Subject: New mapping drone for our survey crews

We survey quarries, farmland and building sites with our own crews, and we pay for every repair ourselves. We need a small fixed-wing drone that flies a photo grid by itself. We would take 150 a year. Our price aim is 3,000 dollars each without the camera, and we want to reorder single damaged parts without paying for tooling.

One person carries it to the field, rigs it in five minutes without tools and throws it by hand. Our crews are used to a wing span of 48 inches (1,219 mm), not counting small fittings. Taken apart, it must fit our cases, which measure 1,000 x 350 x 350 mm inside. Flying mass should be no more than 2.0 kg with today's 350 g camera.

The camera measures 110 x 63 x 50 mm with its lens, whose barrel is 62 mm across. It must look straight down. Later cameras may weigh up to 500 g and must not upset the balance. We also keep our autopilot, 82 x 50 x 16 mm, and our battery packs: 14.8 V, 5 Ah, 480 g, 145 x 50 x 35 mm. One pack should give 40 minutes at 18 m/s, at a mean draw of 90 W.

We fly in dry weather and land on grass or stubble. Where there is no room for a landing run, the aircraft must come down under a parachute at no more than 6 m/s. The parachute has to survive being opened at 25 m/s. If the motor's electronics burn out, the crew must still be able to steer and to open the parachute.

# The design

**What the brief comes down to**

Mass, a one-metre case and rough landings govern this aircraft. I size it with the 500 g camera. The load cases are a 4 g gust or pull-up, full thrust just after the throw, a parachute opening at 25 m/s and a landing under it.

The pack holds 74 Wh, and 90 W for 40 minutes takes 60 Wh, or 81% of it. With 8 W for electronics and 55% propulsive efficiency, 45 W is left at 18 m/s. That allows 2.5 N of drag, so at 24 N of weight lift must be nearly ten times drag.

**No tail to carry or break**

A conventional layout with the same wing needs a tailplane of about 0.5 x 0.38 m² x 0.315 m / 0.6 m = 0.10 m², on a 0.6 m boom. That is a quarter more surface to build, pack and repair. I choose a flying wing swept 32°, with two elevons and fixed tip fins.

The propeller goes at the back. In the nose it would meet the ground first. The price is a notch in the trailing edge. A full-depth elevon would reach about 366 mm aft at the blade tip's radius, and the propeller starts at 346 mm.

The battery sits at 60 mm from the nose, the camera at 181 mm and the motor behind 306 mm. I estimate the centre of gravity at 193 mm and the neutral point at 211 mm. Another 150 g of camera moves the balance by 150 x 12 / 2,450 = 0.7 mm. Two holes in the belly at 193 mm let the crew check it on their fingertips.

**Light cores from heavy foam**

Moulded foam needs a tool for each shape, which 150 a year and single spares don't repay. I rout the cores instead. Our routable foam has about 150 kg/m³, and solid cores would bring the aircraft to an estimated 3.2 kg. Each wing therefore has seven flutes along the span, between 2.5 mm webs and under 3 mm roofs. A 0.1 mm PET film closes them. The body has cells in its sides and nose under a 0.6 mm ASA skin.

Routing asks for pockets open to one face and rounded inside corners, mostly of 6.5 mm in the body. Flat parts are laser-cut: plywood where screws, tabs or spars load them, ASA for hatch, covers and fins. Small shapes with guides and hooks are printed in PA12. None of these needs a mould.

**Wings that lock without a latch**

A 10 x 8 mm carbon tube, 800 mm long, crosses the body and both wings slide onto it. Two parallel spars would still need a latch in soft foam. Instead, a 10 x 9 mm tube goes in through each fin along the leading edge and enters the body at 32° to the first. The wing can't slide off two spars that point different ways. A tab on hook and loop outside the fin keeps the second spar in.

At 2.45 kg each panel lifts about 10 N per g, centred 243 mm from the root. At 4 g that makes 9.7 N m. The centre tube's section modulus is 58 mm³, so it sees about 170 MPa even if it works alone, which is modest for carbon tube.

In each wing the holes grip a tube over only 20 mm, at 9.9 mm, and are looser elsewhere, so a hand can draw it.

**Steering**

Each elevon is 47 mm deep and about 565 mm long. Full dynamic pressure at 25 m/s (383 Pa) over that whole rectangle, acting at half depth, gives at most 383 x 0.0266 x 0.0235 = 0.24 N m. The servo gives 0.12 N m continuously and 0.35 N m stalled. Its rod works at 10.5 mm on the arm and 18.7 mm above the hinge, a ratio of 1.8, so the elevon gets 0.21 and 0.62 N m. Full throw at that speed is a short load, so this is enough. The servo's 40° gives 21° at the elevon.

Foam alone would twist outboard of the horn, so a 5 x 4 mm carbon tube runs along the elevon and the horn stands astride it. The hinge is tape, with no bearing to clog.

**Thrust for a hand launch**

With 0.38 m² of wing and a lift coefficient of 1.0, the heavy aircraft stalls at about 10 m/s. A throw won't hold it there for long, so I want thrust close to the weight. A 600 W outrunner with a rigid 11 x 7 inch propeller gives 23 N against 24 N. Mine is of that size but has folding blades, so its thrust is still to be measured. At 10,000 rpm its pitch speed is 30 m/s, well above cruise. The propeller follows the thrower's hand, so the autopilot must be set to keep the motor still for 0.5 s from the first jerk of the throw; the model doesn't show that setting yet. A swing over 1 m to 8 m/s takes 0.25 s of that, and in the rest the aircraft gets 0.25 x 8 = 2 m away from the hand. The height lost in that delay has to be tested.

Four M3 screws hold the motor to two 3 mm plywood layers. These are tabbed into two cheeks and a top plate, which spread the thrust into the foam.

**Parachute out of the belly**

Opening upward would put the lines near the hatch, the aerial and the satellite receiver. The canister therefore opens through the belly, and the aircraft hangs on its back. The two bridle eyes lie at 210 mm, behind the centre of gravity, so the nose points down. The rubber aerial touches first and bends; then the nose's 4 mm foam ribs are meant to take the landing.

A 42 inch canopy has 0.89 m². At 2.45 kg it sinks at 4.5 m/s with a drag coefficient of 2.2 and at 5.4 m/s with 1.5.

At 25 m/s a canopy that opened at once would pull 383 x 0.89 x 2.2 = 750 N. The light aircraft slows meanwhile, so I take 500 N, or 250 N per leg. Each leg pulls on a plywood doubler that hangs on the centre spar, because foam couldn't hold it. The jerk is about 204 m/s², so a 0.3 kg wing panel bends the spar at the doubler with 0.3 x 204 x 0.28 = 17 N m, or 295 MPa. That is more than the 4 g case gives, and it needs a test.

A spring pushes the pack out with 22 N at the start and 7 N at the end. The latch holds half of the 22 N. With friction of 0.3 and a 14 mm lever its servo needs 0.05 N m, and it has 0.06 continuous and 0.18 stalled. Its arm is aluminium because it is loaded for as long as the canopy is packed. The autopilot stops the propeller before it opens the latch.

**Power that outlives the speed controller**

A separate 5 V regulator feeds the servos. The speed controller's own supply stands by through a diode, so if that supply burns out, it can't drag the servo rail down. It could also fail by passing on the pack's 14.8 V, three times what the servos are made for, so an overvoltage cut-off ahead of the diode opens at 6 V.

A short inside the speed controller would pull down the whole battery. Its own lead therefore has a 60 A fuse, behind the branches to autopilot and servo regulator. The motor's 45 A peak leaves it alone. The keyed battery plug lies on the pack under the hatch.

**Wiring, assembly and repair**

Servo leads run in a flute and pass notches 12 mm wide, enough for the plug. All wing leads part just inside the root. The body's leads have 60 mm of slack, so the crew joins them with the wing that far out.

In the shop, the skin goes round the body core first, then come motor mount, parachute unit, speed controller with its fuse, cross frame and the other electronics. Each wing gets its servo and lead before its film is bonded on.

In the field the order is centre spar, wings, leads, leading-edge spars, camera, battery and hatch. A broken wing or propeller is swapped alone. Most electronics sit on hook-and-loop pads.

**Check against the brief**

- Span: met, 1,219 mm over the fins; the pull tabs add 5 mm a side.
- Case: met. The longest piece is the 800 mm spar. Two panels of about 730 x 280 x 96 mm and a 109 mm high body, with its aerial folded and its propeller level, stack to about 300 mm.
- Flying mass: missed. Bought parts come to 1.43 kg and cores to about 0.48 kg; sheet, plywood, prints and wiring add about 0.4 kg. That makes 2.3 kg, or 2.45 kg with the heavy camera. Lighter foam is the remedy: the cores may weigh 2.0 - 1.43 - 0.4 = 0.17 kg, which takes 150 x 0.17 / 0.48 = 53 kg/m³ at most; about 40 kg/m³ makes them 0.13 kg and leaves 0.04 kg for my estimates. It weakens the thin roofs, which must be tested in that foam, and moves the balance forward, which must be set again.
- Camera: met for size, with 71 mm between canister and bulkhead for its 63 mm, for looking straight down and for balance up to 500 g. Whether the 40 mm opening shades the corners of a wide-angle picture is to be tested.
- Battery and autopilot: met; both fit at the given sizes. The pack's 145 x 50 mm lie in 156 x 56 mm, and the autopilot stands 50 mm high in about 58 mm.
- Photo grid by itself: autopilot, satellite receiver and trigger board are in the model; a grid has yet to be flown.
- Single spares without tooling: met; none of our own parts needs a mould, and the shop keeps its jigs and bending forms.
- 40 minutes at 90 W: to be tested; the extra mass works against it.
- Hand launch and five-minute rigging: to be tested. Rigging needs no tools.
- Sink rate: 5.4 m/s at worst by calculation; to be tested. The nose's ribs then face 2.45 x 5.4² / 2 = 36 J. Whether they can absorb it, in the lighter foam too, must be worked out and drop-tested; if not, the nose needs more depth to crush.
- Opening at 25 m/s: to be tested at 250 N per leg. As that is my estimate, the canopy must also be opened at this speed and its pull measured.
- Control after a burnt speed controller: met if it fails open, and if its 5 V supply passes on the pack's voltage, since the cut-off lets no more than 6 V through to the servos. If it shorts, with an estimated 0.03 ohm in pack and leads, 14.8 / 0.03 = 490 A flows. That is eight times the fuse's rating, so the fuse blows; that it does so before autopilot and servo regulator drop out is to be tested.
- Landing on stubble: to be tested. The window is sunk 3 mm into the belly. If stalks pierce the wings' 0.1 mm film, it must be thicker. A rigid blade that stopped upright would hang 105 mm below the belly and might break, so the propeller folds: once it is braked, its blades trail about 12 mm above the belly's level. The model shows them spread.
- Price: not costed; quotes for all parts and the shop's hours must be set against the 3,000 dollars before release. Processes without moulds and stock tubes serve it.

The thin wing roofs are my trade for mass. I estimate that in today's foam they bear a 20 N thumb, still to be tested, so crews must hold the wings by their edges. Roofs that fail the thumb test need more than 3 mm.

The model that follows doesn't have the lighter foam yet, and that holds up the release to the crews.

design.py (build123d, millimetres) builds the pieces and their assembly, and ends with product, the parts list, where each made piece names the folder of its shop programs. Part 1 of 3:

FILE: design.py
"""Flying-wing mapping drone, 48 inch span. x: the aircraft's left, y: aft from the nose, z: up from the belly."""

import math
from collections import namedtuple
from functools import cache

from build123d import *


# ---------------------------------------------------------------- materials
SKIN_T, COVER_T, FIN_T = 0.6, 0.8, 1
PLY = 3
CORNER = 6.5  # inside corners of routed pockets
PAD = (14, 24, 2)  # a mated hook-and-loop pad

# ---------------------------------------------------------------- wing: s runs along the leading edge, u square to it
SPAN = 1219
BODY_W = 244
SWEEP = 32
ROOT_X, ROOT_Y = BODY_W / 2, 26  # where the leading edge meets the body
TIP_X = SPAN / 2 - FIN_T
WING_Z = 25  # the flat of the underside
LIP_R, LIP_TURN = 45, 35  # under the nose
NOSE_R, NOSE_TURN = 6, 102
BROW_R, BROW_TURN = 36, 31
CROWN_R, CROWN_TURN = 300, 18
LINK = 1  # straight between two arcs of a section
FLAT_END, HEEL_R, HEEL_TURN = 125, 400, 6  # the underside rises to the trailing edge
TOP_SLOPE = LIP_TURN + NOSE_TURN + BROW_TURN + CROWN_TURN - 180
HINGE_U, HINGE_GAP = 232, 0.8
ELEVON_C, ELEVON_EDGE, ELEVON_LAND, ELEVON_BEVEL = 47, 1.5, 1, 30
ELEVON_IN, ELEVON_KINK, ELEVON_OUT, ELEVON_R = 126, 225, 605, 22  # x of its inner end, its full depth and its outer end
ELEVON_THROW = 22  # the servos' travel gives 21 degrees each way, over 16 mm at the trailing edge
TAPE_T, TAPE_W, TAPE_LEG, TAPE_FROM, TAPE_TO = 0.2, 19, 9, 175, 708  # hinge tape, across the top and in the notch underneath
TORQUE_D, TORQUE_BORE, TORQUE_L, TORQUE_FROM, TORQUE_AT, TORQUE_PLAY = 5, 4, 490, 223, (16, -5.4), 0.08  # a carbon tube along each elevon
FILM_T = 0.1  # laminating film, round the leading edge and under the flutes
STRIP_U, STRIP_UNDER = 18, 6
COVER_PLAN = [(ROOT_X, 79), (154, 79), (227, 130), (227, 190), (ROOT_X, 194)]
RECEIVER_LAMP = (-146, 156)
POCKET_X, POCKET_Y, POCKET_Z = 190, (110, 187), 28  # electronics pocket under each root cover, open toward the body
WEB_U, WEB_T = (23, 51, 79, 106, 134, 165, 196, 228), 2.5  # seven flutes run along the span between these webs
ROOF_T, VAULT_R = 3, 6  # their roofs follow the top and thicken into the webs
RIB_T, SPAR_WEB = 3, 18  # solid foam at root and tip, round the electronics pocket and round the centre spar
WAY_W, WAY_U, WAY_X, WAY_Z = 12, 124, 172, (40, 31, 37)  # the servo's plug passes along one flute and through three notches
FIN_PLAN = [(352, 25), (603, 25), (611, 121), (340, 47), (329, 37)]
FIN_RADII = [30, 10, 24, 20, 6]

# ---------------------------------------------------------------- spars: stock carbon tube 10 x 8 and 10 x 9
SPAR_D, SPAR_BORE, EDGE_SPAR_BORE = 10, 8, 9
SPAR_Y, SPAR_Z, SPAR_L = 246, 40, 800
EDGE_SPAR_U, EDGE_SPAR_Z, EDGE_SPAR_L, EDGE_SPAR_END = 16, 39, 620, 581
SPAR_SEAT, SPAR_SOCKET, GRIP_L = 9.9, 10.2, 20  # round holes that grip, and that slide; a wing grips each spar over a short length only, so that a hand can draw it
DRILLED, EDGE_DRILLED, GROOVE_W = 138, 100, 10.4  # beyond the drill's reach a hole goes on as a round-topped groove
FILLER_TOP = SPAR_Z - 2.5
FILLER_L, FILLER_BED = SPAR_L / 2 - (ROOT_X + DRILLED - 1), SPAR_Z - SPAR_SOCKET / 2 - WING_Z
PULL_PLUG, PULL_TAB, PULL_PAD_AT = (8.8, 10), (39, 15, 3), 19  # outside each fin
DOUBLER_PLAN = [(200, 3), (222, 3), (224, 6), (240, 6), (262, 28), (262, 55), (230, 55), (200, 30)]  # from the bridle's eye to the centre spar
DOUBLER_HOLE = (234, 22)  # for lightness

# ---------------------------------------------------------------- servos and linkage
Servo = namedtuple("Servo", "length width ears ear_t pitch up down axis boss boss_h spline spline_h reach arm_t")
MINI = Servo(29, 13, 42, 2.5, 37, 6, 20, 6.5, 12, 2.5, 5.8, 3.2, 17, 2)
MICRO = Servo(22.8, 12.2, 33, 2.5, 27.8, 6.8, 15.9, 6.1, 11.6, 4, 4.8, 3, 18, 1.5)
ARM_CAP, LEAD_UP, EAR_HOLE, PILOT = 1.2, 4, 2.4, 1.7
SERVO_S, SERVO_AHEAD, SERVO_THROW = 421, 79, 40  # its shaft: along the span, ahead of the hinge
FRAME = (50, 32)
SERVO_POCKET, SERVO_FLOOR = (46, 18), 33  # in a solid pad as wide as the frame
LEAD_NOTCH = (1.5, 5)  # the servo's lead passes the frame here
SERVO_BLOCK = (6.5, 10, 9)  # under each end of the frame, for the screws
ARM_R = 10.5
ROD_D, ROD_BEND, ROD_STEP, ROD_TOE, ROD_SPARE = 1.5, 2.25, 3, 3, 7
HORN_T, HORN_FOOT, HORN_TAB, HORN_DEEP, HORN_HOLE = 2.5, (3, 26), (11, 21), 6, 2.1
STOPPER_OFF, STOPPER_END = 4, 8  # from the horn's middle to the rod and to the barrel's end
STOPPER_PLAY, STOPPER_THREAD, SET_SCREW_L = 0.2, 2.8, 4

# ---------------------------------------------------------------- body
TAIL_Y, TAIL_R, TAIL_TURN = 250, 110, 27  # the belly rises to the tail
CHIN_R, CHIN_TURN, CHIN_LINK = 150, 28, 4
BOW_R, BOW_TURN, BOW_LINK = 20, 144, 2
DECK_R, DECK_TURN = 1000, 19
TAIL_PLAN = [(ROOT_X, 303), (104, 297.5), (84, 304), (37, 336)]  # corner, hollow, end of the hollow, beside the motor
BAY_W, BAY_Y, FLOOR_Z = 176, (88, 272), 6
BATTERY_BAY_W, BATTERY_BAY_Y, BATTERY_FLOOR = 156, 32, 14
RADIO_BAY_X, RADIO_BAY_Y = 95.5, (52, 96)
STRAP_W, STRAP_T, CHANNEL_W, CHANNEL_Z = 20, 1.2, 26, 11
PORT_Y, PORT_Z, PORT_D, GUIDE_BORE = 150, 42, 12, 10  # the wings' leads come in here
BUTTON_Y, BUTTON_Z, BUTTON_D = PORT_Y, 15, 8  # under the left wing
SIDE_CELLS = [((92, 117), (100, 141)), ((92, 117), (159, 196)), ((94, 117), (203, 238)), ((92, 117), (254, 293)), ((99, 117), (58, 110)),
              ((41, 100), (276, 293)), ((41, 80), (276, 303)), ((41, 68), (276, 311)), ((41, 55), (276, 320))]  # x, y of the cells that the skin closes
RIGHT_CELL = ((-117, -82), (57, 84))
NOSE_CELL, NOSE_CELL_Y, NOSE_CELL_PITCH, NOSE_CELLS = (15, 18), 15.5, 19, 7
HATCH_W, HATCH_Y = 200, (24, 285)
HATCH_PAD, HATCH_PAD_X, HATCH_PAD_Y = (10, 24, 1), 94, (38, 135, 268)
NOSE_STRIP, NOSE_STRIP_Y = (174, 7, 1), 28  # hook and loop along the hatch's front edge shuts the ram air out
OPENING_X, OPENINGS = 21, [(196, 68, 32), (159, 27, 10)]  # y, width, length
LAMP_AT, LAMP_D = (19.5, 225), 5
AERIAL_AT, AERIAL_NOTCH = (87, 73.5), 17
BRACKET_NOTCH_X, BRACKET_NOTCH_Y = -79, (173, 224)

# ---------------------------------------------------------------- motor, mount and propeller
THRUST_Z, FIREWALL_Y = 35, 306
PLATE_W, PLATE_END, PLATE_Z, PLATE_NOTCH, PLATE_NOTCH_R = 74, 332, 55, 54, 8
MOUNT_W, MOUNT_SLOT_Y, BELLY_NOTCH_Y = 66, 264, 288
CHEEK_Y, CHEEK_LOW, CHEEK_TAB = (274, 330), 15, (280, 294)
FINGER_X, FINGER_W, SIDE_TAB = 13, 10, 16
VENT_X, VENT = 23, (14, 7)  # for the motor's leads and the bay's air
MOTOR_D, MOTOR_L, MOTOR_SEAT, MOTOR_BASE, MOTOR_SHAFT, MOTOR_STUD = 35, 34, 40, 5, 5, 21
MOTOR_HOLES = [(12.5, 0), (-12.5, 0), (0, 9.5), (0, -9.5)]  # standard 35 mm motor face: M3 on 25 and 19
STATOR_D, STATOR_Z, STATOR_TUBE = 28, (9, 27), 13
BEARING_D, BEARING_W, BEARING_Z = 11, 5, (1.5, 24)  # 685
PROP_D, PROP_PITCH, PROP_ANGLE = 279.4, 177.8, 4  # 11 x 7 inch
HUB_D, HUB_L, STUD_D, RING_D, RING_L = 20, 10, 6, 9.5, 3
FOLD_R, FOLD_PIN, FOLD_ROOT, FOLD_W = 17, 3, (8, 9.6), 16  # the blades' pins, their roots and the yoke's width
BLADE = [(18, 7, 5.5), (30, 17, 4.6), (43, 26, 3.6), (62, 29, 2.8), (82, 27, 2.2), (102, 22, 1.7), (122, 15, 1.2), (PROP_D / 2, 6, 0.7)]  # radius, chord, thickness

# ---------------------------------------------------------------- payload and electrics
BATTERY, BATTERY_Y = (145, 50, 35), 60
CAMERA, CAMERA_X, CAMERA_Y, LENS_D, LENS_L = (110, 63, 26), 11, 181, 62, 22
CRADLE, CRADLE_RING, CRADLE_PADS = (93, 50, 22), 71, (78, 25)
STRAP_Z, STRAP_BAR, STRAP_GAP = 42, (2, 5), 2  # the camera's strap turns under a bar of the canister and under the bulkhead's rail
GLASS_D, GLASS_T, GLASS_Z, GLASS_SEAT, WINDOW_D = 46, 1.5, 3, 49, 40  # sunk in the floor, and narrower than the lens's rim, which therefore cannot strike it
BALANCE_X, BALANCE_Y, BALANCE_D = 53, 193, 8  # under the centre of gravity
BULKHEAD_X, BULKHEAD_Y, BULKHEAD_H, BULKHEAD_ARM, BULKHEAD_TAB = (-50, 62), 217, 48, (26, 37), 7
PILOT_BOX, PILOT_X, PILOT_Z = (82, 16, 50), 20, 34
RAIL_Z = (55, 50, 45, 40, 35, 30, 25, 20, 15)  # left elevon, parachute, right elevon, receiver, signal strength, throttle, trigger, shutter feedback, servo regulator
PORTS = [(50, 53), (32, 53), (0, 53), (-8, 17), (30, 17), (48, 17)]  # I2C, telemetry, satellite, power, buzzer, arming button
SERVO_PLUG, SIGNAL_PLUG, PLUG_IN, PLUG_GRIP = (14, 8, 2.5), (9, 7, 3.4), 4, 0.04
ESC, ESC_AT = (26, 66, 10), (-67, 195)
FUSE, FUSE_AT = (8, 7, 14), (ESC_AT[0], 152)  # upright in front of the speed controller
MODULE, MODULE_AT = (11, 36, 22), (118, 27)  # y and z on the right wall
REGULATOR, REGULATOR_AT = (6, 30, 16), (175, 34)
SPLITTER, SPLITTER_AT, SPLITTER_PITCH = (36, 6, 12), (58, 28), 11  # x and z on the rear wall
SOCKET, SIGNAL_SOCKET, SOCKET_IN = (18, 10.5, 4), (12, 11, 5), 10
SOCKET_X, SOCKET_Y = 134, (121, 135.5, 178)  # their mouths: every lead of a wing parts here, just inside its open root
XT60, XT60_WALL, XT60_AT = (15.5, 16, 8), 1, (-37, 68)  # the pair lies on the battery, right under the hatch
RADIO, RADIO_Z = (13, 27, 44), 38
AERIAL_L, AERIAL_KNUCKLE, AERIAL_LEAN = 146, 24, 2.4
RECEIVER, RECEIVER_AT = (46, 27, 14), (-160, 156)
SENSOR, SENSOR_AT = (22, 22, 7), (135, 173)
BUZZER_D, BUZZER_H, BUZZER_AT = 28, 6, (65, 161)
BOARD, BOARD_AT = (36, 20, 1.6), (12, 261)
PILOT_PINS, CAMERA_PINS = ["+5V", "TRIGGER", "FEEDBACK", "GND"], ["SHOE", "SHUTTER", "FOCUS", "GND", "GND"]  # the trigger board's sockets, from pin 1
GH_PITCH, SERVO_PITCH = 1.25, 2.54  # JST GH; a servo plug has signal, 5 V and ground in that order
SHOE_X, SHOE_Z = -5, 50  # the flash shoe's contact, on the camera's top, which faces aft
DIODE, DIODE_AT = (12, 6, 6), (-63, 34)  # a DO-201AD case in its sleeve; x and z on the bulkhead's back
CUTOFF, CUTOFF_AT = (10, 6, 10), (-79, 31.5)  # beside the diode

# ---------------------------------------------------------------- pitot and satellite receiver
PITOT_X, PITOT_Z, PITOT_Y, PITOT_D = 131.5, 66, (32, 112), 4
STATIC_Y, STATIC_D = 44, 0.8  # a ring of holes three diameters behind the tip
HOLDER_W, HOLDER_Y, HOLDER_FOOT = 10, (60, 109), 83
HOSE_D, HOSE_BORE, BARB_D, HOSE_R, HOSE_Y, HOSE_APART = 3.4, 2, 2.4, 7, (116, 179), (2, 4)
PUCK_AT, PUCK_D, PUCK_Z, PUCK_H = (-101, 201), 42, 99, 9
BRACKET_X, BRACKET_Y, BRACKET_TOP, BRACKET_WALL = (-118, -80), (177, 217), 82, 1.2
LUG_W, LUG_Y, LUG_Z = 9, (183, 211), (60, 78)
PUCK_LEAD_X, PUCK_SLOT = -84.8, (5, 11)  # the receiver's plugs pass here

# ---------------------------------------------------------------- parachute, in the belly ahead of the camera
CHUTE_AT = (-4, 116)
CAN, CAN_RIM, CAN_WALL, CAN_LUG, LID_T, LID_RIB = (116, 50, 64), 47, 0.9, 3, 1.2, 8
CAN_END = CAN[0] / 2
WELL_X = (-CAN_END - 16, CAN_END + 31)  # the opening in the floor, from the canister's middle
DOOR_T, DOOR_END, DOOR_PLAY, DOOR_OPEN = 1.2, CAN_END + 12, 0.5, 100
DOOR_RIM, DOOR_BAR = (2, 9.5), 3  # a rim along each side, and a bar under the keeper
KNUCKLE_X, KNUCKLE_R, PIN_D = -CAN_END - 6, 3.3, 2
HEEL, YOKE_GAP, YOKE_H = (8, 6), 2.6, 14  # two heels behind the knuckle stop the open door against a yoke
PACK = (115, 49, 43)
PUSHER_T, PUSHER_TOP, PUSHER_DOWN, PUSHER_CLEAR, PUSHER_RIB = 1, 63, 44, 2, 7  # it comes down flush with the belly, and its ends never touch the walls
GUIDE, GUIDE_PLAY = (4, 1.8, 16), 0.3  # a lug on each side runs in a groove
SPRING_D, SPRING_WIRE, SPRING_COILS, SPRING_FREE = 20, 1.2, 8, 82  # 22 N shut, 7 N at the end of the stroke
RELEASE_X, RELEASE_Z, RELEASE_THROW, SHELF_T = CAN_END + 21, 19, 80, 3
BOSS_X, BOSS_Z, BOSS_D, BOSS_L = 12, CAN[2] - 4, 5.5, 7  # four screws go through the side walls into the lid
BRIDLE_X, BRIDLE_SLOT, BRIDLE_DEEP, BRIDLE_NOTCH = 44, 3.5, 2.5, 12.5  # the bridle's legs peel out of two grooves in the belly
BRIDLE_WELL, BRIDLE_WELL_Z = ((81, 91), (196, 228)), 20
EYE_AT, EYE_D, EYE_BORE, EYE_FLANGE = (210, 15), 8, 4, (12, 1.5)

LOW = (Align.CENTER, Align.CENTER, Align.MIN)
HIGH = (Align.CENTER, Align.CENTER, Align.MAX)


def sin(degrees):
    return math.sin(math.radians(degrees))


def cos(degrees):
    return math.cos(math.radians(degrees))


def tan(degrees):
    return math.tan(math.radians(degrees))


class Profile:
    """Straights (a length) and clockwise arcs (radius, degrees), each tangent to the last. Places on it are distances from its start; "off" is outward."""

    def __init__(self, start, heading, steps):
        self.legs, self.marks = [], [0]
        for step in steps:
            radius, turn = step if isinstance(step, tuple) else (0, 0)
            self.legs.append((start, heading, radius))
            self.marks.append(self.marks[-1] + (math.radians(turn) * radius or step))
            start, heading = self.at(self.marks[-1]), heading - turn

    def leg(self, distance):
        k = max(sum(mark < distance for mark in self.marks[:-1]) - 1, 0)
        return *self.legs[k], distance - self.marks[k]

    def heading(self, distance):
        _, first, radius, run = self.leg(distance)
        return first - (math.degrees(run / radius) if radius else 0)

    def at(self, distance, off=0):
        (a, b), first, radius, run = self.leg(distance)
        now = self.heading(distance)
        da, db = (radius * (sin(first) - sin(now)), radius * (cos(now) - cos(first))) if radius else (run * cos(now), run * sin(now))
        return a + da - off * sin(now), b + db + off * cos(now)

    def find(self, a, upper=True, off=0):
        """The place on the upper or the lower side that lies so far behind the nose."""
        k = next(k for k in range(len(self.legs)) if self.heading(self.marks[k + 1]) < 90)
        near, far = self.marks[k] + math.radians(self.legs[k][1] - 90) * self.legs[k][2], self.marks[-1] if upper else 0
        for _ in range(50):
            middle = (near + far) / 2
            near, far = (middle, far) if self.at(middle, off)[0] < a else (near, middle)
        return near

    def edges(self, first, last, off=0):
        stops = [first, *(mark for mark in self.marks if first + 0.01 < mark < last - 0.01), last]
        return [Edge.make_three_point_arc(self.at(a, off), self.at((a + b) / 2, off), self.at(b, off)) if self.leg((a + b) / 2)[2] else Edge.make_line(self.at(a, off), self.at(b, off))
                for a, b in zip(stops, stops[1:])]

    def inside(self, first, last, off=0):
        return Face(Wire([*self.edges(first, last, off), Edge.make_line(self.at(last, off), self.at(first, off))]))

    def band(self, first, last, inner, outer):
        ends = [Edge.make_line(self.at(end, inner), self.at(end, outer)) for end in (first, last)]
        return Face(Wire([*self.edges(first, last, inner), ends[1], *self.edges(first, last, outer), ends[0]]))


RUN_OUT = 100  # both sections are drawn on past their trailing edges
LIP_U = NOSE_R + (LIP_R - NOSE_R) * sin(LIP_TURN) + LINK * cos(LIP_TURN)
AEROFOIL = Profile((FLAT_END + HEEL_R * sin(HEEL_TURN) + RUN_OUT * cos(HEEL_TURN), WING_Z + HEEL_R * (1 - cos(HEEL_TURN)) + RUN_OUT * sin(HEEL_TURN)), 180 + HEEL_TURN,
                   [RUN_OUT, (HEEL_R, HEEL_TURN), FLAT_END - LIP_U, (LIP_R, LIP_TURN), LINK, (NOSE_R, NOSE_TURN), LINK, (BROW_R, BROW_TURN), LINK, (CROWN_R, CROWN_TURN), 1.5 * RUN_OUT])
CHIN_Y = BOW_R + (CHIN_R - BOW_R) * sin(CHIN_TURN) + CHIN_LINK * cos(CHIN_TURN)
HULL = Profile((TAIL_Y + TAIL_R * sin(TAIL_TURN) + RUN_OUT / 2 * cos(TAIL_TURN), TAIL_R * (1 - cos(TAIL_TURN)) + RUN_OUT / 2 * sin(TAIL_TURN)), 180 + TAIL_TURN,
               [RUN_OUT / 2, (TAIL_R, TAIL_TURN), TAIL_Y - CHIN_Y, (CHIN_R, CHIN_TURN), CHIN_LINK, (BOW_R, BOW_TURN), BOW_LINK, (DECK_R, DECK_TURN)])

WING_END = HINGE_U - HINGE_GAP / 2
HINGE_Z = AEROFOIL.at(AEROFOIL.find(HINGE_U))[1]
ELEVON_T = ELEVON_EDGE + ELEVON_C * tan(TOP_SLOPE + HEEL_TURN)
ARM_Z = PLY + MINI.up + MINI.boss_h + MINI.spline_h + ARM_CAP - MINI.arm_t / 2  # above the wing's top
ROD_Z = ARM_Z + ROD_STEP / 2 + ROD_BEND
ROD_S = SERVO_S + ARM_R
HORN_S = ROD_S - STOPPER_OFF
SERVO_U = HINGE_U - SERVO_AHEAD * cos(TOP_SLOPE) + MINI.length / 2 - MINI.axis - 1  # the middle of its pocket
HATCH_OFF = 2 * HATCH_PAD[2]
UNIT_Z = FLOOR_Z + PAD[2]
BOARD_PIN_Z = UNIT_Z + BOARD[2] + 1.5
PILOT_Y = BULKHEAD_Y + PLY + PAD[2] + PILOT_BOX[1] / 2
BATTERY_Z = BATTERY_FLOOR + PLY
PUSHER_Z = DOOR_T + PACK[2]
PUSHER_UP = CAN[2] - PUSHER_TOP
LUG_FOOT = PUSHER_TOP - GUIDE[2] - PUSHER_DOWN
CAMERA_Z = UNIT_Z + CRADLE[2]
STRAP_BAR_Y = CAN[1] / 2 + CAN_WALL + STRAP_GAP
SPRING_L = CAN[2] - PUSHER_Z - PUSHER_T
DOORWAY_X = KNUCKLE_X - KNUCKLE_R * tan(DOOR_OPEN / 2) - 2 * DOOR_PLAY, DOOR_END + 2 * DOOR_PLAY
HOSE_TURN = math.degrees(math.atan2(HOSE_APART[1] - HOSE_APART[0], HOSE_Y[1] - HOSE_Y[0]))
HOSE_RUN = (HOSE_Y[1] - HOSE_Y[0]) / cos(HOSE_TURN)
SENSOR_TOP = POCKET_Z + PAD[2] + SENSOR[2]


def swept(x, y):
    """(s, u) of a place on the left wing."""
    return (x - ROOT_X) * cos(SWEEP) + (y - ROOT_Y) * sin(SWEEP), (y - ROOT_Y) * cos(SWEEP) - (x - ROOT_X) * sin(SWEEP)


def station(x, u):
    """(s, u) where the line at u crosses the plane at x."""
    return (x - ROOT_X) / cos(SWEEP) + u * tan(SWEEP), u


def wing_place(side):
    return Location((side * ROOT_X, ROOT_Y, 0), (0, 0, side * SWEEP))


def top_place(side):
    """On the hinge line, z square to the wing's flat top."""
    return wing_place(side) * Location((0, HINGE_U, HINGE_Z), (-TOP_SLOPE, 0, 0))


def deck_place(x, y, off):
    distance = HULL.find(y)
    return Location((x, *HULL.at(distance, off)), (HULL.heading(distance), 0, 0))


def area(xs, ys, radius=0):
    """A rectangle between two x and two y."""
    size = abs(xs[1] - xs[0]), abs(ys[1] - ys[0])
    with BuildSketch(mode=Mode.PRIVATE) as sketch:
        with Locations((sum(xs) / 2, sum(ys) / 2)):
            RectangleRounded(*size, radius) if radius else Rectangle(*size)
    return sketch.sketch


def both(size):
    return -size / 2, size / 2


def bore(start, direction, diameter, depth):
    return Solid.make_cylinder(diameter / 2, depth, Plane(start, z_dir=direction))


def handed(part):
    with BuildPart() as other:
        add(part)
        mirror(about=Plane.YZ, mode=Mode.REPLACE)
    return other.part


# ================================================================ wings
def wing_plan(front, back):
    with BuildSketch(mode=Mode.PRIVATE) as plan:
        Polygon(station(ROOT_X, front), station(TIP_X, front), station(TIP_X, back), station(ROOT_X, back), align=None)
    return plan.sketch


def root_pocket_plan():
    with BuildSketch(mode=Mode.PRIVATE) as plan:
        add(area((ROOT_X - 3 * CORNER, POCKET_X), POCKET_Y, CORNER).moved(wing_place(1).inverse()))
    return plan.sketch


def clipped(corners, a, b, c):
    """What lies of a convex polygon where a x + b y <= c."""
    kept = []
    for p, q in zip(corners, corners[1:] + corners[:1]):
        over_p, over_q = a * p[0] + b * p[1] - c, a * q[0] + b * q[1] - c
        kept += [p] * (over_p <= 0)
        if over_p * over_q < 0:
            kept.append(tuple(v + (w - v) * over_p / (over_p - over_q) for v, w in zip(p, q)))
    return kept


def flutes():
    """The path of the cutter's centre round each cell: the corners of its roof, less the vault's radius."""
    def inner(a, b, c):
        return a, b, c - VAULT_R

    def x_side(sign, x):
        return inner(sign * cos(SWEEP), -sign * sin(SWEEP), sign * (x - ROOT_X))

    def y_side(sign, y):
        return inner(sign * sin(SWEEP), sign * cos(SWEEP), sign * (y - ROOT_Y))

    ends = [x_side(-1, ROOT_X + RIB_T), x_side(1, TIP_X - RIB_T)]
    ahead, behind = y_side(1, SPAR_Y - SPAR_WEB / 2), y_side(-1, SPAR_Y + SPAR_WEB / 2)
    for front, back in zip(WEB_U, WEB_U[1:]):
        rib = FRAME[1] if abs((front + back) / 2 - SERVO_U) < FRAME[0] / 2 else WEB_T
        beside = [[y_side(1, POCKET_Y[0] - RIB_T), x_side(1, POCKET_X)], [x_side(-1, POCKET_X + RIB_T), ahead]]
        bays = beside if front < swept(POCKET_X + RIB_T, POCKET_Y[1] + RIB_T)[1] else [[y_side(-1, POCKET_Y[1] + RIB_T), ahead]]
        bays += [[behind, inner(1, 0, SERVO_S - rib / 2)], [behind, inner(-1, 0, -SERVO_S - rib / 2)]]
        (u0, z0), (u1, z1) = (AEROFOIL.at(AEROFOIL.find(u, off=-ROOF_T - VAULT_R), -ROOF_T - VAULT_R) for u in (front + WEB_T / 2 + VAULT_R, back - WEB_T / 2 - VAULT_R))
        for bay in bays:
            corners = [(0, u0), (SPAN, u0), (SPAN, u1), (0, u1)]
            for side in ends + bay:
                corners = clipped(corners, *side)
            if corners and max(u for _, u in corners) - min(u for _, u in corners) > VAULT_R / 2:
                yield [(s, u, z0 + (z1 - z0) * (u - u0) / (u1 - u0)) for s, u in corners]


def flute(corners):
    with BuildPart(mode=Mode.PRIVATE) as cell:
        extrude(Face(Wire.make_polygon(corners)), amount=WING_Z + VAULT_R, dir=(0, 0, -1))
        offset(amount=VAULT_R, kind=Kind.ARC)
    return cell.part


def servo_pocket_plan():
    with BuildSketch(mode=Mode.PRIVATE) as plan:
        with Locations((SERVO_S, SERVO_U)):
            RectangleRounded(SERVO_POCKET[1], SERVO_POCKET[0], CORNER)
    return plan.sketch


WAY_CROSSING = (SPAR_Y - ROOT_Y - WAY_U * cos(SWEEP)) / sin(SWEEP)
LEAD_NOTCHES = [((SERVO_S, SERVO_U - SERVO_POCKET[0] / 2 + CORNER), (SERVO_S - 2 * WAY_W, WAY_U - 4)),  # out of the servo's pocket, under the centre spar, into the pocket at the root
                ((WAY_CROSSING + 3 * WAY_W, WAY_U), (WAY_CROSSING - 3 * WAY_W, WAY_U)),
                (swept(WAY_X, POCKET_Y[1] + WAY_W), swept(WAY_X, POCKET_Y[1] - 4))]
EDGE_MOUTHS = station(ROOT_X, EDGE_SPAR_U)[0], station(TIP_X, EDGE_SPAR_U)[0]
SPAR_GROOVES = [(swept(ROOT_X + DRILLED - 1, SPAR_Y), swept(SPAR_L / 2, SPAR_Y), SPAR_Z),  # from, to, height of the spar's axis
                ((EDGE_MOUTHS[0] + EDGE_DRILLED - 1, EDGE_SPAR_U), (EDGE_MOUTHS[1] - EDGE_DRILLED + 1, EDGE_SPAR_U), EDGE_SPAR_Z)]


def wing_bores():
    """Mouth, way, diameter and depth of each drilled hole of a wing."""
    root, tip = ((s, EDGE_SPAR_U, EDGE_SPAR_Z) for s in EDGE_MOUTHS)
    gripping = [((*swept(ROOT_X, SPAR_Y), SPAR_Z), (cos(SWEEP), -sin(SWEEP), 0), DRILLED), (root, (1, 0, 0), EDGE_DRILLED)]
    return [*[(mouth, way, diameter, depth - short) for mouth, way, depth in gripping for diameter, short in ((SPAR_SOCKET, GRIP_L), (SPAR_SEAT, 0))],
            (tip, (-1, 0, 0), SPAR_SOCKET, EDGE_DRILLED)]


def groove(start, end, width, roof, radius, depth):
    """Cut from below with a ball mill."""
    with BuildPart(mode=Mode.PRIVATE) as cut:
        with BuildSketch(Plane.XY.offset(roof)):
            SlotCenterPoint((Vector(start) + Vector(end)) / 2, end, width)
        extrude(amount=-depth)
        if radius:
            fillet(cut.edges().group_by(Axis.Z)[-1], radius)
    return cut.part


@cache
def make_left_wing():
    with BuildPart() as wing:
        with BuildSketch(Plane.YZ.offset(-SPAR_D)):
            add(AEROFOIL.inside(AEROFOIL.find(WING_END, upper=False), AEROFOIL.find(WING_END)))
        extrude(amount=SPAN, dir=(1, 0, 0))
        extrude(wing_plan(-SPAR_D, HINGE_U + SPAR_D), amount=100, mode=Mode.INTERSECT)
        for plan, floor in ((root_pocket_plan(), POCKET_Z), (servo_pocket_plan(), SERVO_FLOOR)):
            extrude(plan.moved(Location((0, 0, floor))), amount=50, dir=(0, 0, 1), mode=Mode.SUBTRACT)
        for start, end, z in SPAR_GROOVES:
            add(groove(start, end, GROOVE_W, z + GROOVE_W / 2, SPAR_D / 2, z), mode=Mode.SUBTRACT)
        for mouth, way, diameter, depth in wing_bores():
            add(bore(Vector(mouth) - Vector(way) * SPAR_D, way, diameter, depth + SPAR_D), mode=Mode.SUBTRACT)
        add([flute(corners) for corners in flutes()], mode=Mode.SUBTRACT)
        for (start, end), roof in zip(LEAD_NOTCHES, WAY_Z):
            add(groove(start, end, WAY_W, roof, 0, roof), mode=Mode.SUBTRACT)
    return wing.part


def filler_plan():
    with BuildSketch(mode=Mode.PRIVATE) as plan:
        SlotCenterToCenter(FILLER_L, GROOVE_W)
    return plan.sketch


def make_spar_filler():
    """Glued in flush with the underside, it makes a round hole of the centre spar's groove."""
    with BuildPart() as filler:
        extrude(filler_plan(), amount=FILLER_TOP - WING_Z)
        add(bore((-FILLER_L, 0, FILLER_BED + SPAR_D / 2), (1, 0, 0), SPAR_D, 2 * FILLER_L), mode=Mode.SUBTRACT)
    return filler.part


def make_right_wing():
    return handed(make_left_wing())


STRIP_SPAN = AEROFOIL.find(STRIP_UNDER, upper=False), AEROFOIL.find(STRIP_U)
UNDERSKIN_SPAN = AEROFOIL.find(WING_END - 1, upper=False), STRIP_SPAN[0] - 0.3
WRAP_GAP = 0.5  # what is laid on the wing stops so far short of the body and the fin


def wrap(span, thickness):
    with BuildPart() as sheet:
        with BuildSketch(Plane.YZ.offset(-SPAR_D)):
            add(AEROFOIL.band(*span, 0, thickness))
        extrude(amount=SPAN, dir=(1, 0, 0))
        for shift in both(2 * WRAP_GAP):
            extrude(wing_plan(-SPAR_D, HINGE_U).moved(Location((shift, 0, 0))), amount=100, mode=Mode.INTERSECT)
    return sheet.part


def make_left_underskin():
    return wrap(UNDERSKIN_SPAN, FILM_T)


def make_right_underskin():
    return handed(make_left_underskin())


def elevon_plan():
    def corner(x, back):
        return station(x, HINGE_U + back * cos(TOP_SLOPE))[0], back

    with BuildSketch(mode=Mode.PRIVATE) as plan:
        Polygon(corner(ELEVON_IN, HINGE_GAP / 2), corner(ELEVON_OUT, HINGE_GAP / 2), corner(ELEVON_OUT, ELEVON_C), corner(ELEVON_KINK, ELEVON_C), corner(ELEVON_IN, 3), align=None)
        fillet(plan.vertices().sort_by(Axis.X)[-1], ELEVON_R)
    return plan.sketch


TORQUE_ENDS = (TORQUE_FROM, TORQUE_AT[0]), (TORQUE_FROM + TORQUE_L, TORQUE_AT[0])


@cache
def make_left_elevon():
    front = HINGE_GAP / 2
    heel = (ELEVON_T - ELEVON_LAND + front / tan(ELEVON_BEVEL)) / (1 / tan(ELEVON_BEVEL) + tan(TOP_SLOPE + HEEL_TURN))
    with BuildPart() as elevon:
        extrude(elevon_plan(), amount=ELEVON_T, dir=(0, 0, -1))
        with BuildSketch(Plane.YZ):  # wedge, with the hinge's bevel underneath
            Polygon((front, 1), (front, -ELEVON_LAND), (heel, heel * tan(TOP_SLOPE + HEEL_TURN) - ELEVON_T), (ELEVON_C + 1, tan(TOP_SLOPE + HEEL_TURN) - ELEVON_EDGE), (ELEVON_C + 1, 1), align=None)
        extrude(amount=SPAN, dir=(1, 0, 0), mode=Mode.INTERSECT)
        with BuildSketch():
            with Locations((HORN_S, sum(HORN_TAB) / 2)):
                SlotCenterToCenter(HORN_TAB[1] - HORN_TAB[0], HORN_T, rotation=90)
        extrude(amount=-ELEVON_T, mode=Mode.SUBTRACT)
        add(groove(*TORQUE_ENDS, TORQUE_D + TORQUE_PLAY, TORQUE_AT[1] + (TORQUE_D + TORQUE_PLAY) / 2, TORQUE_D / 2, ELEVON_T), mode=Mode.SUBTRACT)
    return elevon.part


def make_right_elevon():
    return handed(make_left_elevon())


def make_torque_tube():
    return washer(TORQUE_BORE, TORQUE_D, TORQUE_L)


def make_hinge_tape():
    """Two tapes stuck to each other in the gap: one across the top takes the pushrod's force in shear, one is folded into the notch underneath."""
    wing, elevon = Vector(sin(TOP_SLOPE), -cos(TOP_SLOPE)), Vector(sin(ELEVON_BEVEL), -cos(ELEVON_BEVEL))
    a, b = Vector(-HINGE_GAP / 2 / cos(TOP_SLOPE), 0) + wing * 0.1, Vector(HINGE_GAP / 2, -ELEVON_LAND)
    inward_a, inward_b = Vector(cos(TOP_SLOPE), sin(TOP_SLOPE)) * TAPE_T, Vector(-cos(ELEVON_BEVEL), -sin(ELEVON_BEVEL)) * TAPE_T
    with BuildPart() as tape:
        with BuildSketch(Plane.YZ):
            Polygon(a, a + wing * TAPE_LEG, a + wing * TAPE_LEG + inward_a, a + wing * TAPE_T + inward_a, (b.X - TAPE_T, a.Y - TAPE_T), b + inward_b,
                    b + elevon * TAPE_LEG + inward_b, b + elevon * TAPE_LEG, b, (b.X, a.Y), align=None)
            add([area(both(TAPE_W), (0, TAPE_T)), area(both(HINGE_GAP / 2), (-TAPE_T, TAPE_T))])
        extrude(amount=(TAPE_TO - TAPE_FROM) / 2, both=True)
    return tape.part


def make_left_edge_strip():
    return wrap(STRIP_SPAN, FILM_T)


def make_right_edge_strip():
    return handed(make_left_edge_strip())


HOSE_HOLES = [(PITOT_X + side * HOSE_APART[1], HOSE_Y[1]) for side in (1, -1)]


def cover_plan(side):
    with BuildSketch(mode=Mode.PRIVATE) as plan:
        Polygon(*[swept(max(x, ROOT_X + 0.3), y) for x, y in COVER_PLAN], align=None)
        fillet([v for v in plan.vertices() if v.X > station(ROOT_X + 1, v.Y)[0]], 4)
        with Locations(*[swept(abs(x), y) for x, y in (HOSE_HOLES if side > 0 else [RECEIVER_LAMP])]):
            Circle(LAMP_D / 2, mode=Mode.SUBTRACT)
    return plan.sketch


def root_cover(side):
    with BuildPart() as cover:
        with BuildSketch(Plane.YZ):
            add(AEROFOIL.band(AEROFOIL.find(STRIP_U), AEROFOIL.find(HINGE_U), 0, COVER_T))
        extrude(amount=SPAN / 4, dir=(1, 0, 0))
        extrude(cover_plan(side), amount=100, mode=Mode.INTERSECT)
    return cover.part


def make_left_root_cover():
    return root_cover(1)


def make_right_root_cover():
    return handed(root_cover(-1))


def make_fin():
    with BuildPart() as fin:
        with BuildSketch() as outline:
            Polygon(*FIN_PLAN, align=None)
            for corner, radius in zip(FIN_PLAN, FIN_RADII):
                fillet(outline.vertices().sort_by_distance((*corner, 0))[0], radius)
            with Locations((ROOT_Y + (TIP_X + FIN_T / 2 - ROOT_X) * tan(SWEEP) + EDGE_SPAR_U / cos(SWEEP), EDGE_SPAR_Z)):
                SlotCenterToCenter(3.5, SPAR_D + 0.6, mode=Mode.SUBTRACT)  # the leading-edge spar goes in here
        extrude(amount=FIN_T)
    return fin.part


def spar(length, inside):
    with BuildPart() as tube:
        with BuildSketch():
            Circle(SPAR_D / 2)
            Circle(inside / 2, mode=Mode.SUBTRACT)
        extrude(amount=length)
        chamfer([e for e in tube.edges().filter_by(GeomType.CIRCLE) if e.radius > inside / 2 + 0.1], 0.3)
    return tube.part


def make_centre_spar():
    return spar(SPAR_L, SPAR_BORE)


def make_edge_spar():
    return spar(EDGE_SPAR_L, EDGE_SPAR_BORE)


def make_pull_ring():
    """Glued in the outer end of a leading-edge spar. Its tab lies on hook and loop outside the fin and locks the spar in; peeled off and turned, it stands out to be pulled."""
    length, width, thickness = PULL_TAB
    out = station(SPAN / 2 + PAD[2], EDGE_SPAR_U)[0] - EDGE_SPAR_END
    tab = Plane((0, 0, -out), x_dir=(0, cos(SWEEP), -sin(SWEEP)), z_dir=(0, -sin(SWEEP), -cos(SWEEP)))
    with BuildPart() as ring:
        Cylinder(SPAR_D / 2 - 0.3, 3 * out, align=HIGH)
        split(bisect_by=tab.offset(thickness / 2), keep=Keep.BOTTOM)
        Cylinder(PULL_PLUG[0] / 2, PULL_PLUG[1], align=LOW)
        chamfer(ring.edges().group_by(Axis.Z)[-1], 0.5)
        with Locations((0, 0, PULL_PLUG[1])):
            Hole(PULL_PLUG[0] / 2 - 1.4, PULL_PLUG[1])
        with BuildSketch(tab):
            with Locations(((length - width) / 2, 0)):
                SlotOverall(length, width)
            with Locations((length - width, 0)):
                Circle(width / 4, mode=Mode.SUBTRACT)
        extrude(amount=thickness)
    return ring.part


# ================================================================ servos: the ears' underside on z = 0, the shaft on z, the lead toward +x
def servo_middle(size):
    return size.axis - size.length / 2


def ear_holes(size):
    return [(servo_middle(size) + x, 0) for x in both(size.pitch)]


def servo_case(size):
    with BuildPart() as case:
        with Locations((servo_middle(size), 0, -size.down)):
            Box(size.length, size.width, size.down + size.up, align=LOW)
        fillet(case.edges().filter_by(Axis.Z), 0.8)
        with BuildSketch():
            with Locations((servo_middle(size), 0)):
                RectangleRounded(size.ears, size.width, 1)
            with Locations(*ear_holes(size)):
                Circle(EAR_HOLE / 2, mode=Mode.SUBTRACT)
        extrude(amount=size.ear_t)
        with BuildSketch(Plane.XY.offset(size.up)):  # gear covers
            Circle(size.boss / 2)
            with Locations((-size.boss / 2 - 1, 0)):
                Circle(size.boss / 4)
        extrude(amount=size.boss_h)
        with Locations((0, 0, size.up + size.boss_h)):
            Hole(size.spline / 2 + 0.05, 6)
    return case.part


def servo_arm(size):
    """Output shaft, arm and its screw; the arm points to +y."""
    deck = size.up + size.boss_h
    top = deck + size.spline_h + ARM_CAP
    with BuildPart() as arm:
        with Locations((0, 0, deck - 5.9)):
            Cylinder(size.spline / 2, 7, align=LOW)
        with Locations((0, 0, top)):
            Cylinder(size.spline / 2 + 1.3, top - deck - 0.5, align=HIGH)
        with BuildSketch(Plane.XY.offset(top)):
            Polygon((-size.spline / 2 - 0.8, 0), (size.spline / 2 + 0.8, 0), (2.2, size.reach - 2.2), (-2.2, size.reach - 2.2), align=None)
            with Locations((0, size.reach - 2.2)):
                Circle(2.2)
            with Locations(*[(0, ARM_R + step) for step in (-2.6, 0, 2.6, 5.2)]):
                Circle(ROD_D / 2 + 0.05, mode=Mode.SUBTRACT)
        extrude(amount=-size.arm_t)
        with Locations((0, 0, top)):
            Cylinder(1.9, 1, align=LOW)
        with Locations((0, 0, top + 1)):
            Box(2.4, 0.5, 1, mode=Mode.SUBTRACT)
            Box(0.5, 2.4, 1, mode=Mode.SUBTRACT)
    return arm.part


def make_elevon_servo():
    return servo_case(MINI)


def make_elevon_servo_arm():
    return servo_arm(MINI)


def make_release_servo():
    return servo_case(MICRO)


def make_release_servo_arm():
    return servo_arm(MICRO)


def make_servo_frame():
    with BuildPart() as frame:
        with BuildSketch():
            with Locations((servo_middle(MINI), 0)):
                RectangleRounded(*FRAME, 1.5)
                Rectangle(MINI.length + 0.5, MINI.width + 0.5, mode=Mode.SUBTRACT)
            add(area((0, MINI.axis + LEAD_NOTCH[0]), both(LEAD_NOTCH[1])), mode=Mode.SUBTRACT)
            with Locations(*ear_holes(MINI)):
                Circle(PILOT / 2, mode=Mode.SUBTRACT)
        extrude(amount=PLY)
    return frame.part


def make_servo_block():
    """Its side toward -x faces the servo, and is set back for the lead."""
    with BuildPart() as wood:
        with BuildSketch():
            add(area((MINI.length / 2 + LEAD_NOTCH[0] - MINI.pitch / 2, SERVO_BLOCK[0] / 2), both(SERVO_BLOCK[1]), 2.5))
            Circle(PILOT / 2, mode=Mode.SUBTRACT)
        extrude(amount=SERVO_BLOCK[2])
    return wood.part


def make_pushrod():
    """The Z-bend stands on z in the servo arm's hole."""
    rise = ROD_STEP / 2 + ROD_BEND
    with BuildPart() as rod:
        with BuildLine(Plane.YZ) as path:
            FilletPolyline((-ROD_BEND - ROD_TOE, -rise), (0, -rise), (0, rise), (SERVO_AHEAD + ROD_SPARE, rise), radius=ROD_BEND)
        with BuildSketch(Plane((0, -ROD_BEND - ROD_TOE, -rise), z_dir=(0, 1, 0))):
            Circle(ROD_D / 2)
        sweep(path=path.line)
    return rod.part


def make_horn():
    """Its hole lies over the hinge line."""
    with BuildPart() as horn:
        with BuildSketch(Plane.YZ):
            Polygon((HORN_FOOT[0], 0), (HORN_FOOT[1], 0), (HORN_FOOT[1], 1), (2.2, ROD_Z + 2.4), (-3.1, ROD_Z - 1), (HORN_FOOT[0], 4), align=None)
            with Locations((0, ROD_Z)):
                Circle(3.3)
                Circle(HORN_HOLE / 2, mode=Mode.SUBTRACT)
            add(area(HORN_TAB, (-HORN_DEEP, 0)))  # glued in the elevon's slit, astride the torque tube
            with Locations((TORQUE_AT[0], TORQUE_AT[1] - HORN_DEEP / 2)):
                SlotCenterToCenter(HORN_DEEP, TORQUE_D + TORQUE_PLAY, rotation=90, mode=Mode.SUBTRACT)
        extrude(amount=HORN_T / 2, both=True)
        extrude(area(both(8), HORN_FOOT, 2), amount=1.2)
        extrude(area(both(TAPE_W), both(TAPE_W + 0.5)), amount=TAPE_T, mode=Mode.SUBTRACT)  # its toe stands on the hinge tape
    return horn.part


def make_rod_stopper():
    """Its pin lies on z through the horn; the rod crosses the barrel, and a set screw in the barrel's end grips it."""
    shoulder = HORN_T / 2 + STOPPER_PLAY
    with BuildPart() as stopper:
        with Locations((0, 0, shoulder)):
            Cylinder(2.5, STOPPER_END - shoulder, align=LOW)
            Cylinder(1, 2 * shoulder + STOPPER_THREAD, align=HIGH)
        with Locations((0, 0, STOPPER_END)):
            Hole(1.5, STOPPER_END - STOPPER_OFF)
        with Locations(Location((0, 0, STOPPER_OFF), (90, 0, 0))):
            Cylinder(ROD_D / 2 + 0.02, 6, mode=Mode.SUBTRACT)
    return stopper.part


def make_set_screw():
    with BuildPart() as part:
        Cylinder(1.5, SET_SCREW_L, align=HIGH)
        chamfer(part.edges().group_by(Axis.Z)[0], 0.5)
        with BuildSketch():
            RegularPolygon(0.75, 6, major_radius=False)
        extrude(amount=-2, mode=Mode.SUBTRACT)
    return part.part


# ================================================================ body
def body_plan():
    corner, hollow, turn, end = TAIL_PLAN
    with BuildSketch(mode=Mode.PRIVATE) as plan:
        with BuildLine():
            Polyline((0, -SPAR_D), (ROOT_X, -SPAR_D), corner)
            ThreePointArc(corner, hollow, turn)
            Polyline(turn, end, (0, end[1]))
            mirror(about=Plane.YZ)
        make_face()
    return plan.sketch


def bay_plan():
    """The mouth of the battery, radio and main bays together."""
    half, front = BAY_W / 2, BATTERY_BAY_W / 2
    with BuildSketch(mode=Mode.PRIVATE) as plan:
        Polygon((-front, BATTERY_BAY_Y), (front, BATTERY_BAY_Y), (front, RADIO_BAY_Y[0]), (RADIO_BAY_X, RADIO_BAY_Y[0]), (RADIO_BAY_X, RADIO_BAY_Y[1]), (half, RADIO_BAY_Y[1]),
                (half, BAY_Y[1]), (-half, BAY_Y[1]), (-half, BAY_Y[0]), (-front, BAY_Y[0]), align=None)
        hollows = [(-front, BATTERY_BAY_Y), (front, BATTERY_BAY_Y), (RADIO_BAY_X, RADIO_BAY_Y[0]), (RADIO_BAY_X, RADIO_BAY_Y[1]), (half, BAY_Y[1]), (-half, BAY_Y[1]), (-half, BAY_Y[0])]
        fillet([plan.vertices().sort_by_distance((*p, 0))[0] for p in hollows], CORNER)
    return plan.sketch


def bridle_run(side):
    return Vector(side * BRIDLE_X, CHUTE_AT[1] + PACK[1] / 2 - 2), Vector(side * (BAY_W / 2 - PLY), EYE_AT[0] - 5)


def bridle_slots(length=None):
    """From the parachute's door to the eyes, or only so far."""
    with BuildSketch(mode=Mode.PRIVATE) as plan:
        for start, end in map(bridle_run, (1, -1)):
            end = start + (end - start).normalized() * length if length else end
            SlotCenterPoint((start + end) / 2, end, BRIDLE_SLOT)
    return plan.sketch


def bridle_wells():
    with BuildSketch(mode=Mode.PRIVATE) as plan:
        add([area([side * x for x in BRIDLE_WELL[0]], BRIDLE_WELL[1], 3.5) for side in (1, -1)])
    return plan.sketch


def balance_holes():
    with BuildSketch(mode=Mode.PRIVATE) as plan:
        with Locations(*[(x, BALANCE_Y) for x in both(2 * BALANCE_X)]):
            Circle(BALANCE_D / 2)
    return plan.sketch


def belly_pockets():
    """Each small pocket in the core's underside with the height of its roof."""
    return {"bridle wells": (bridle_wells(), BRIDLE_WELL_Z), "bridle grooves": (bridle_slots(), BRIDLE_DEEP),
            "mouths of the bridle grooves": (bridle_slots(12), FLOOR_Z + 0.5), "balance holes": (balance_holes(), FLOOR_Z + 0.5)}


def core_pockets():
    """Each pocket of the body's core with the height of its floor, from the top down."""
    beyond = TAIL_PLAN[-1][1] + 2 * CORNER
    with BuildSketch(mode=Mode.PRIVATE) as seat:
        with Locations((0, CAMERA_Y)):
            Circle(GLASS_SEAT / 2)
    with BuildSketch(mode=Mode.PRIVATE) as window:
        with Locations((0, CAMERA_Y)):
            Circle(WINDOW_D / 2)
    with BuildSketch(mode=Mode.PRIVATE) as cells:
        add([area([side * x for x in xs], ys, CORNER) for xs, ys in SIDE_CELLS for side in (1, -1)] + [area(*RIGHT_CELL, CORNER)])
        with Locations((0, NOSE_CELL_Y)):
            with GridLocations(NOSE_CELL_PITCH, 0, NOSE_CELLS, 1):
                RectangleRounded(*NOSE_CELL, CORNER)
    return {"cells": (cells.sketch, 0),
            "bays": (bay_plan(), BATTERY_FLOOR),
            "strap channel": (area(both(CHANNEL_W), (BATTERY_BAY_Y, BAY_Y[0] + 2 * CORNER), CORNER), CHANNEL_Z),
            "main bay": (area(both(BAY_W), BAY_Y, CORNER), FLOOR_Z),
            "window seat": (seat.sketch, GLASS_Z),
            "window": (window.sketch, 0),
            "parachute well": (area([CHUTE_AT[0] + x for x in WELL_X], [CHUTE_AT[1] + y for y in both(CAN[1] + 2 * CAN_LUG)], 3.5), 0),
            "motor plate seat": (area(both(PLATE_W), (MOUNT_SLOT_Y - CORNER, beyond), CORNER), PLATE_Z),
            "motor slot": (area(both(MOUNT_W), (MOUNT_SLOT_Y, beyond), CORNER), 0)}


def core_bores():
    """Mouth, way, diameter and depth of each hole in the body's sides."""
    wall = ROOT_X - BAY_W / 2 + 5
    socket = EDGE_SPAR_L - EDGE_SPAR_END + station(ROOT_X, EDGE_SPAR_U)[0] + 1
    holes = [((ROOT_X, BUTTON_Y, BUTTON_Z), (-1, 0, 0), BUTTON_D, wall)]
    for side in (1, -1):
        holes += [((side * ROOT_X, SPAR_Y, SPAR_Z), (-side, 0, 0), SPAR_SEAT, wall), ((side * ROOT_X, PORT_Y, PORT_Z), (-side, 0, 0), PORT_D, wall),
                  ((side * ROOT_X, ROOT_Y + EDGE_SPAR_U / cos(SWEEP), EDGE_SPAR_Z), (-side * cos(SWEEP), -sin(SWEEP), 0), SPAR_SOCKET, socket)]
    return holes

@cache
def make_body_core():
    with BuildPart() as core:
        with BuildSketch(Plane.YZ):
            add(HULL.inside(0, HULL.marks[-1], -SKIN_T))
        extrude(amount=BODY_W, both=True)
        extrude(body_plan(), amount=100, dir=(0, 0, 1), mode=Mode.INTERSECT)
        for plan, floor in core_pockets().values():
            extrude(plan.moved(Location((0, 0, floor))), amount=100, dir=(0, 0, 1), mode=Mode.SUBTRACT)
        for mouth, way, diameter, depth in core_bores():
            add(bore(Vector(mouth) - Vector(way) * SPAR_D, way, diameter, depth + SPAR_D), mode=Mode.SUBTRACT)
        for plan, roof in belly_pockets().values():
            extrude(plan, amount=roof, dir=(0, 0, 1), mode=Mode.SUBTRACT)
    return core.part


def deck_openings():
    with BuildSketch(mode=Mode.PRIVATE) as plan:
        add([bay_plan(), area(both(PLATE_W), (MOUNT_SLOT_Y, TAIL_PLAN[-1][1] + 1))])
    return plan.sketch


def belly_openings():
    with BuildSketch(mode=Mode.PRIVATE) as plan:
        add(area(both(MOUNT_W), (BELLY_NOTCH_Y, TAIL_PLAN[-1][1] + 2 * CORNER), 2))
        add(area([CHUTE_AT[0] + x for x in DOORWAY_X], [CHUTE_AT[1] + y for y in both(CAN[1])]))
        with Locations((0, CAMERA_Y)):
            Circle(WINDOW_D / 2)
        add([bridle_slots(), bridle_wells(), balance_holes()])
    return plan.sketch


def make_body_skin():
    """One sheet from the tail along the belly, round the nose and back over the deck."""
    with BuildPart() as skin:
        with BuildSketch(Plane.YZ):
            add(HULL.band(0, HULL.marks[-1], -SKIN_T, 0))
        extrude(amount=BODY_W, both=True)
        extrude(body_plan(), amount=100, both=True, mode=Mode.INTERSECT)
        extrude(deck_openings().moved(Location((0, 0, SPAR_Z))), amount=50, dir=(0, 0, 1), mode=Mode.SUBTRACT)
        extrude(belly_openings(), amount=SPAR_Z, both=True, mode=Mode.SUBTRACT)
    return skin.part


def hatch_plan():
    with BuildSketch(mode=Mode.PRIVATE) as plan:
        add(area(both(HATCH_W), HATCH_Y, 2))
        add(area((-HATCH_W, BRACKET_NOTCH_X), BRACKET_NOTCH_Y, 1), mode=Mode.SUBTRACT)
        with Locations((AERIAL_AT[0] + AERIAL_NOTCH, AERIAL_AT[1])):
            SlotCenterToCenter(2 * AERIAL_NOTCH, AERIAL_NOTCH, mode=Mode.SUBTRACT)
        for y, width, length in OPENINGS:
            with Locations((OPENING_X, y)):
                RectangleRounded(width, length, 1, mode=Mode.SUBTRACT)
        with Locations(LAMP_AT):
            Circle(LAMP_D / 2, mode=Mode.SUBTRACT)
    return plan.sketch


def make_hatch():
    with BuildPart() as hatch:
        with BuildSketch(Plane.YZ):
            add(HULL.band(HULL.marks[-2], HULL.marks[-1], HATCH_OFF, HATCH_OFF + COVER_T))
        extrude(amount=BODY_W, both=True)
        extrude(hatch_plan(), amount=100, mode=Mode.INTERSECT)
    return hatch.part


def plate(size, radius=1.5):
    with BuildPart() as flat:
        with BuildSketch():
            RectangleRounded(*size[:2], radius)
        extrude(amount=size[2])
    return flat.part


def make_hatch_pad():
    return plate(HATCH_PAD)


def make_nose_strip():
    return plate(NOSE_STRIP)


def make_unit_pad():
    return plate(PAD)


def make_spar_doubler():
    """Threaded on the centre spar and glued to the bay's wall; its foot carries the bridle's eye, and the bulkhead is tabbed into it."""
    with BuildPart() as doubler:
        with BuildSketch() as outline:
            Polygon(*DOUBLER_PLAN, align=None)
            fillet(outline.vertices(), 2)
            with Locations((SPAR_Y, SPAR_Z)):
                Circle(SPAR_D / 2 + 0.1, mode=Mode.SUBTRACT)
            with Locations(DOUBLER_HOLE):
                Circle(7, mode=Mode.SUBTRACT)
            with Locations(EYE_AT):
                Circle(EYE_D / 2 + 0.1, mode=Mode.SUBTRACT)
            with Locations((BULKHEAD_Y + PLY / 2, sum(BULKHEAD_ARM) / 2)):
                Rectangle(PLY + TAB_PLAY, BULKHEAD_TAB + TAB_PLAY, mode=Mode.SUBTRACT)
        extrude(amount=PLY)
    return doubler.part


def make_cable_guide():
    with BuildPart() as guide:
        Cylinder(PORT_D / 2, ROOT_X - BAY_W / 2, align=LOW)
        Cylinder(GUIDE_BORE / 2, BODY_W, mode=Mode.SUBTRACT)
    return guide.part


def make_battery_tray():
    with BuildPart() as tray:
        with BuildSketch():
            RectangleRounded(BATTERY[0] - 5, BATTERY[1], 4)
            with GridLocations(BATTERY[0] / 2 + 5, 0, 2, 1):
                RectangleRounded(48, 38, 6, mode=Mode.SUBTRACT)
        extrude(amount=PLY)
    return tray.part


def make_bulkhead():
    """Carries the autopilot on edge and the camera's strap; its arms reach the spar doublers, and the leads pass over and under them."""
    arm = [z - FLOOR_Z for z in BULKHEAD_ARM]
    with BuildPart() as bulkhead:
        with BuildSketch():
            add([area(BULKHEAD_X, (0, BULKHEAD_H)), area(both(BAY_W - 2 * PLY), arm)])
            with Locations((0, sum(arm) / 2)):
                Rectangle(BAY_W, BULKHEAD_TAB)
            add(area((BULKHEAD_X[0] + 7, -17), (7, BULKHEAD_H - 7), 5), mode=Mode.SUBTRACT)
            add(area((CAMERA_X - STRAP_W / 2 - 1, PILOT_X + 18), (7, STRAP_Z - FLOOR_Z), 1), mode=Mode.SUBTRACT)
        extrude(amount=PLY)
    return bulkhead.part


def make_camera_mount():
    with BuildPart() as mount:
        with BuildSketch():
            RectangleRounded(*CRADLE[:2], 4)  # its end lies against the camera's grip
            Circle(CRADLE_RING / 2)
            Circle(LENS_D / 2 - 0.25, mode=Mode.SUBTRACT)  # grips the barrel of a 16 or 20 mm E-mount flat lens
        extrude(amount=CRADLE[2])
    return mount.part


def make_window():
    with BuildPart() as glass:
        Cylinder(GLASS_D / 2, GLASS_T, align=LOW)
    return glass.part


# ================================================================ motor mount: tabs have 0.2 of play
TAB_PLAY = 0.2
CHEEK_X = MOUNT_W / 2 - PLY / 2


def make_motor_plate():
    with BuildPart() as top:
        with BuildSketch():
            add(area(both(PLATE_W), (BAY_Y[1], PLATE_END), 1))
            add(area(both(PLATE_NOTCH), (FIREWALL_Y, 2 * PLATE_END), PLATE_NOTCH_R), mode=Mode.SUBTRACT)
            with Locations(*[(x, FIREWALL_Y) for x in both(2 * FINGER_X)]):
                Rectangle(FINGER_W + TAB_PLAY, 4 * PLY + TAB_PLAY, mode=Mode.SUBTRACT)
            with Locations(*[(x, sum(CHEEK_TAB) / 2) for x in both(2 * CHEEK_X)]):
                Rectangle(PLY + TAB_PLAY, CHEEK_TAB[1] - CHEEK_TAB[0] + TAB_PLAY, mode=Mode.SUBTRACT)
        extrude(amount=PLY)
    return top.part


def make_motor_cheek():
    front, back = CHEEK_Y
    with BuildPart() as cheek:
        with BuildSketch():
            Polygon((front, CHEEK_LOW), (FIREWALL_Y + 5, CHEEK_LOW), (back, PLATE_Z - 14), (back, PLATE_Z), (front, PLATE_Z), align=None)
            add(area(CHEEK_TAB, (PLATE_Z, PLATE_Z + PLY)))
            with Locations((sum(CHEEK_TAB) / 2, THRUST_Z)):
                SlotOverall(24, 14, rotation=90, mode=Mode.SUBTRACT)  # lightening hole
            with Locations((FIREWALL_Y - PLY, THRUST_Z)):
                Rectangle(2 * PLY + TAB_PLAY, SIDE_TAB + TAB_PLAY, mode=Mode.SUBTRACT)
        extrude(amount=PLY)
    return cheek.part


def make_firewall():
    """One of two layers, about the thrust line."""
    top = PLATE_Z - THRUST_Z
    with BuildPart() as wall:
        with BuildSketch():
            Rectangle(MOUNT_W - 2 * PLY, 2 * top)
            Rectangle(MOUNT_W, SIDE_TAB)
            with Locations(*[(x, top) for x in both(2 * FINGER_X)]):
                Rectangle(FINGER_W, 2 * PLY)
            Circle(4.5, mode=Mode.SUBTRACT)
            with Locations(*MOTOR_HOLES):
                Circle(1.7, mode=Mode.SUBTRACT)
            with GridLocations(2 * VENT_X, 0, 2, 1):
                SlotOverall(*VENT, rotation=90, mode=Mode.SUBTRACT)
        extrude(amount=PLY)
    return wall.part
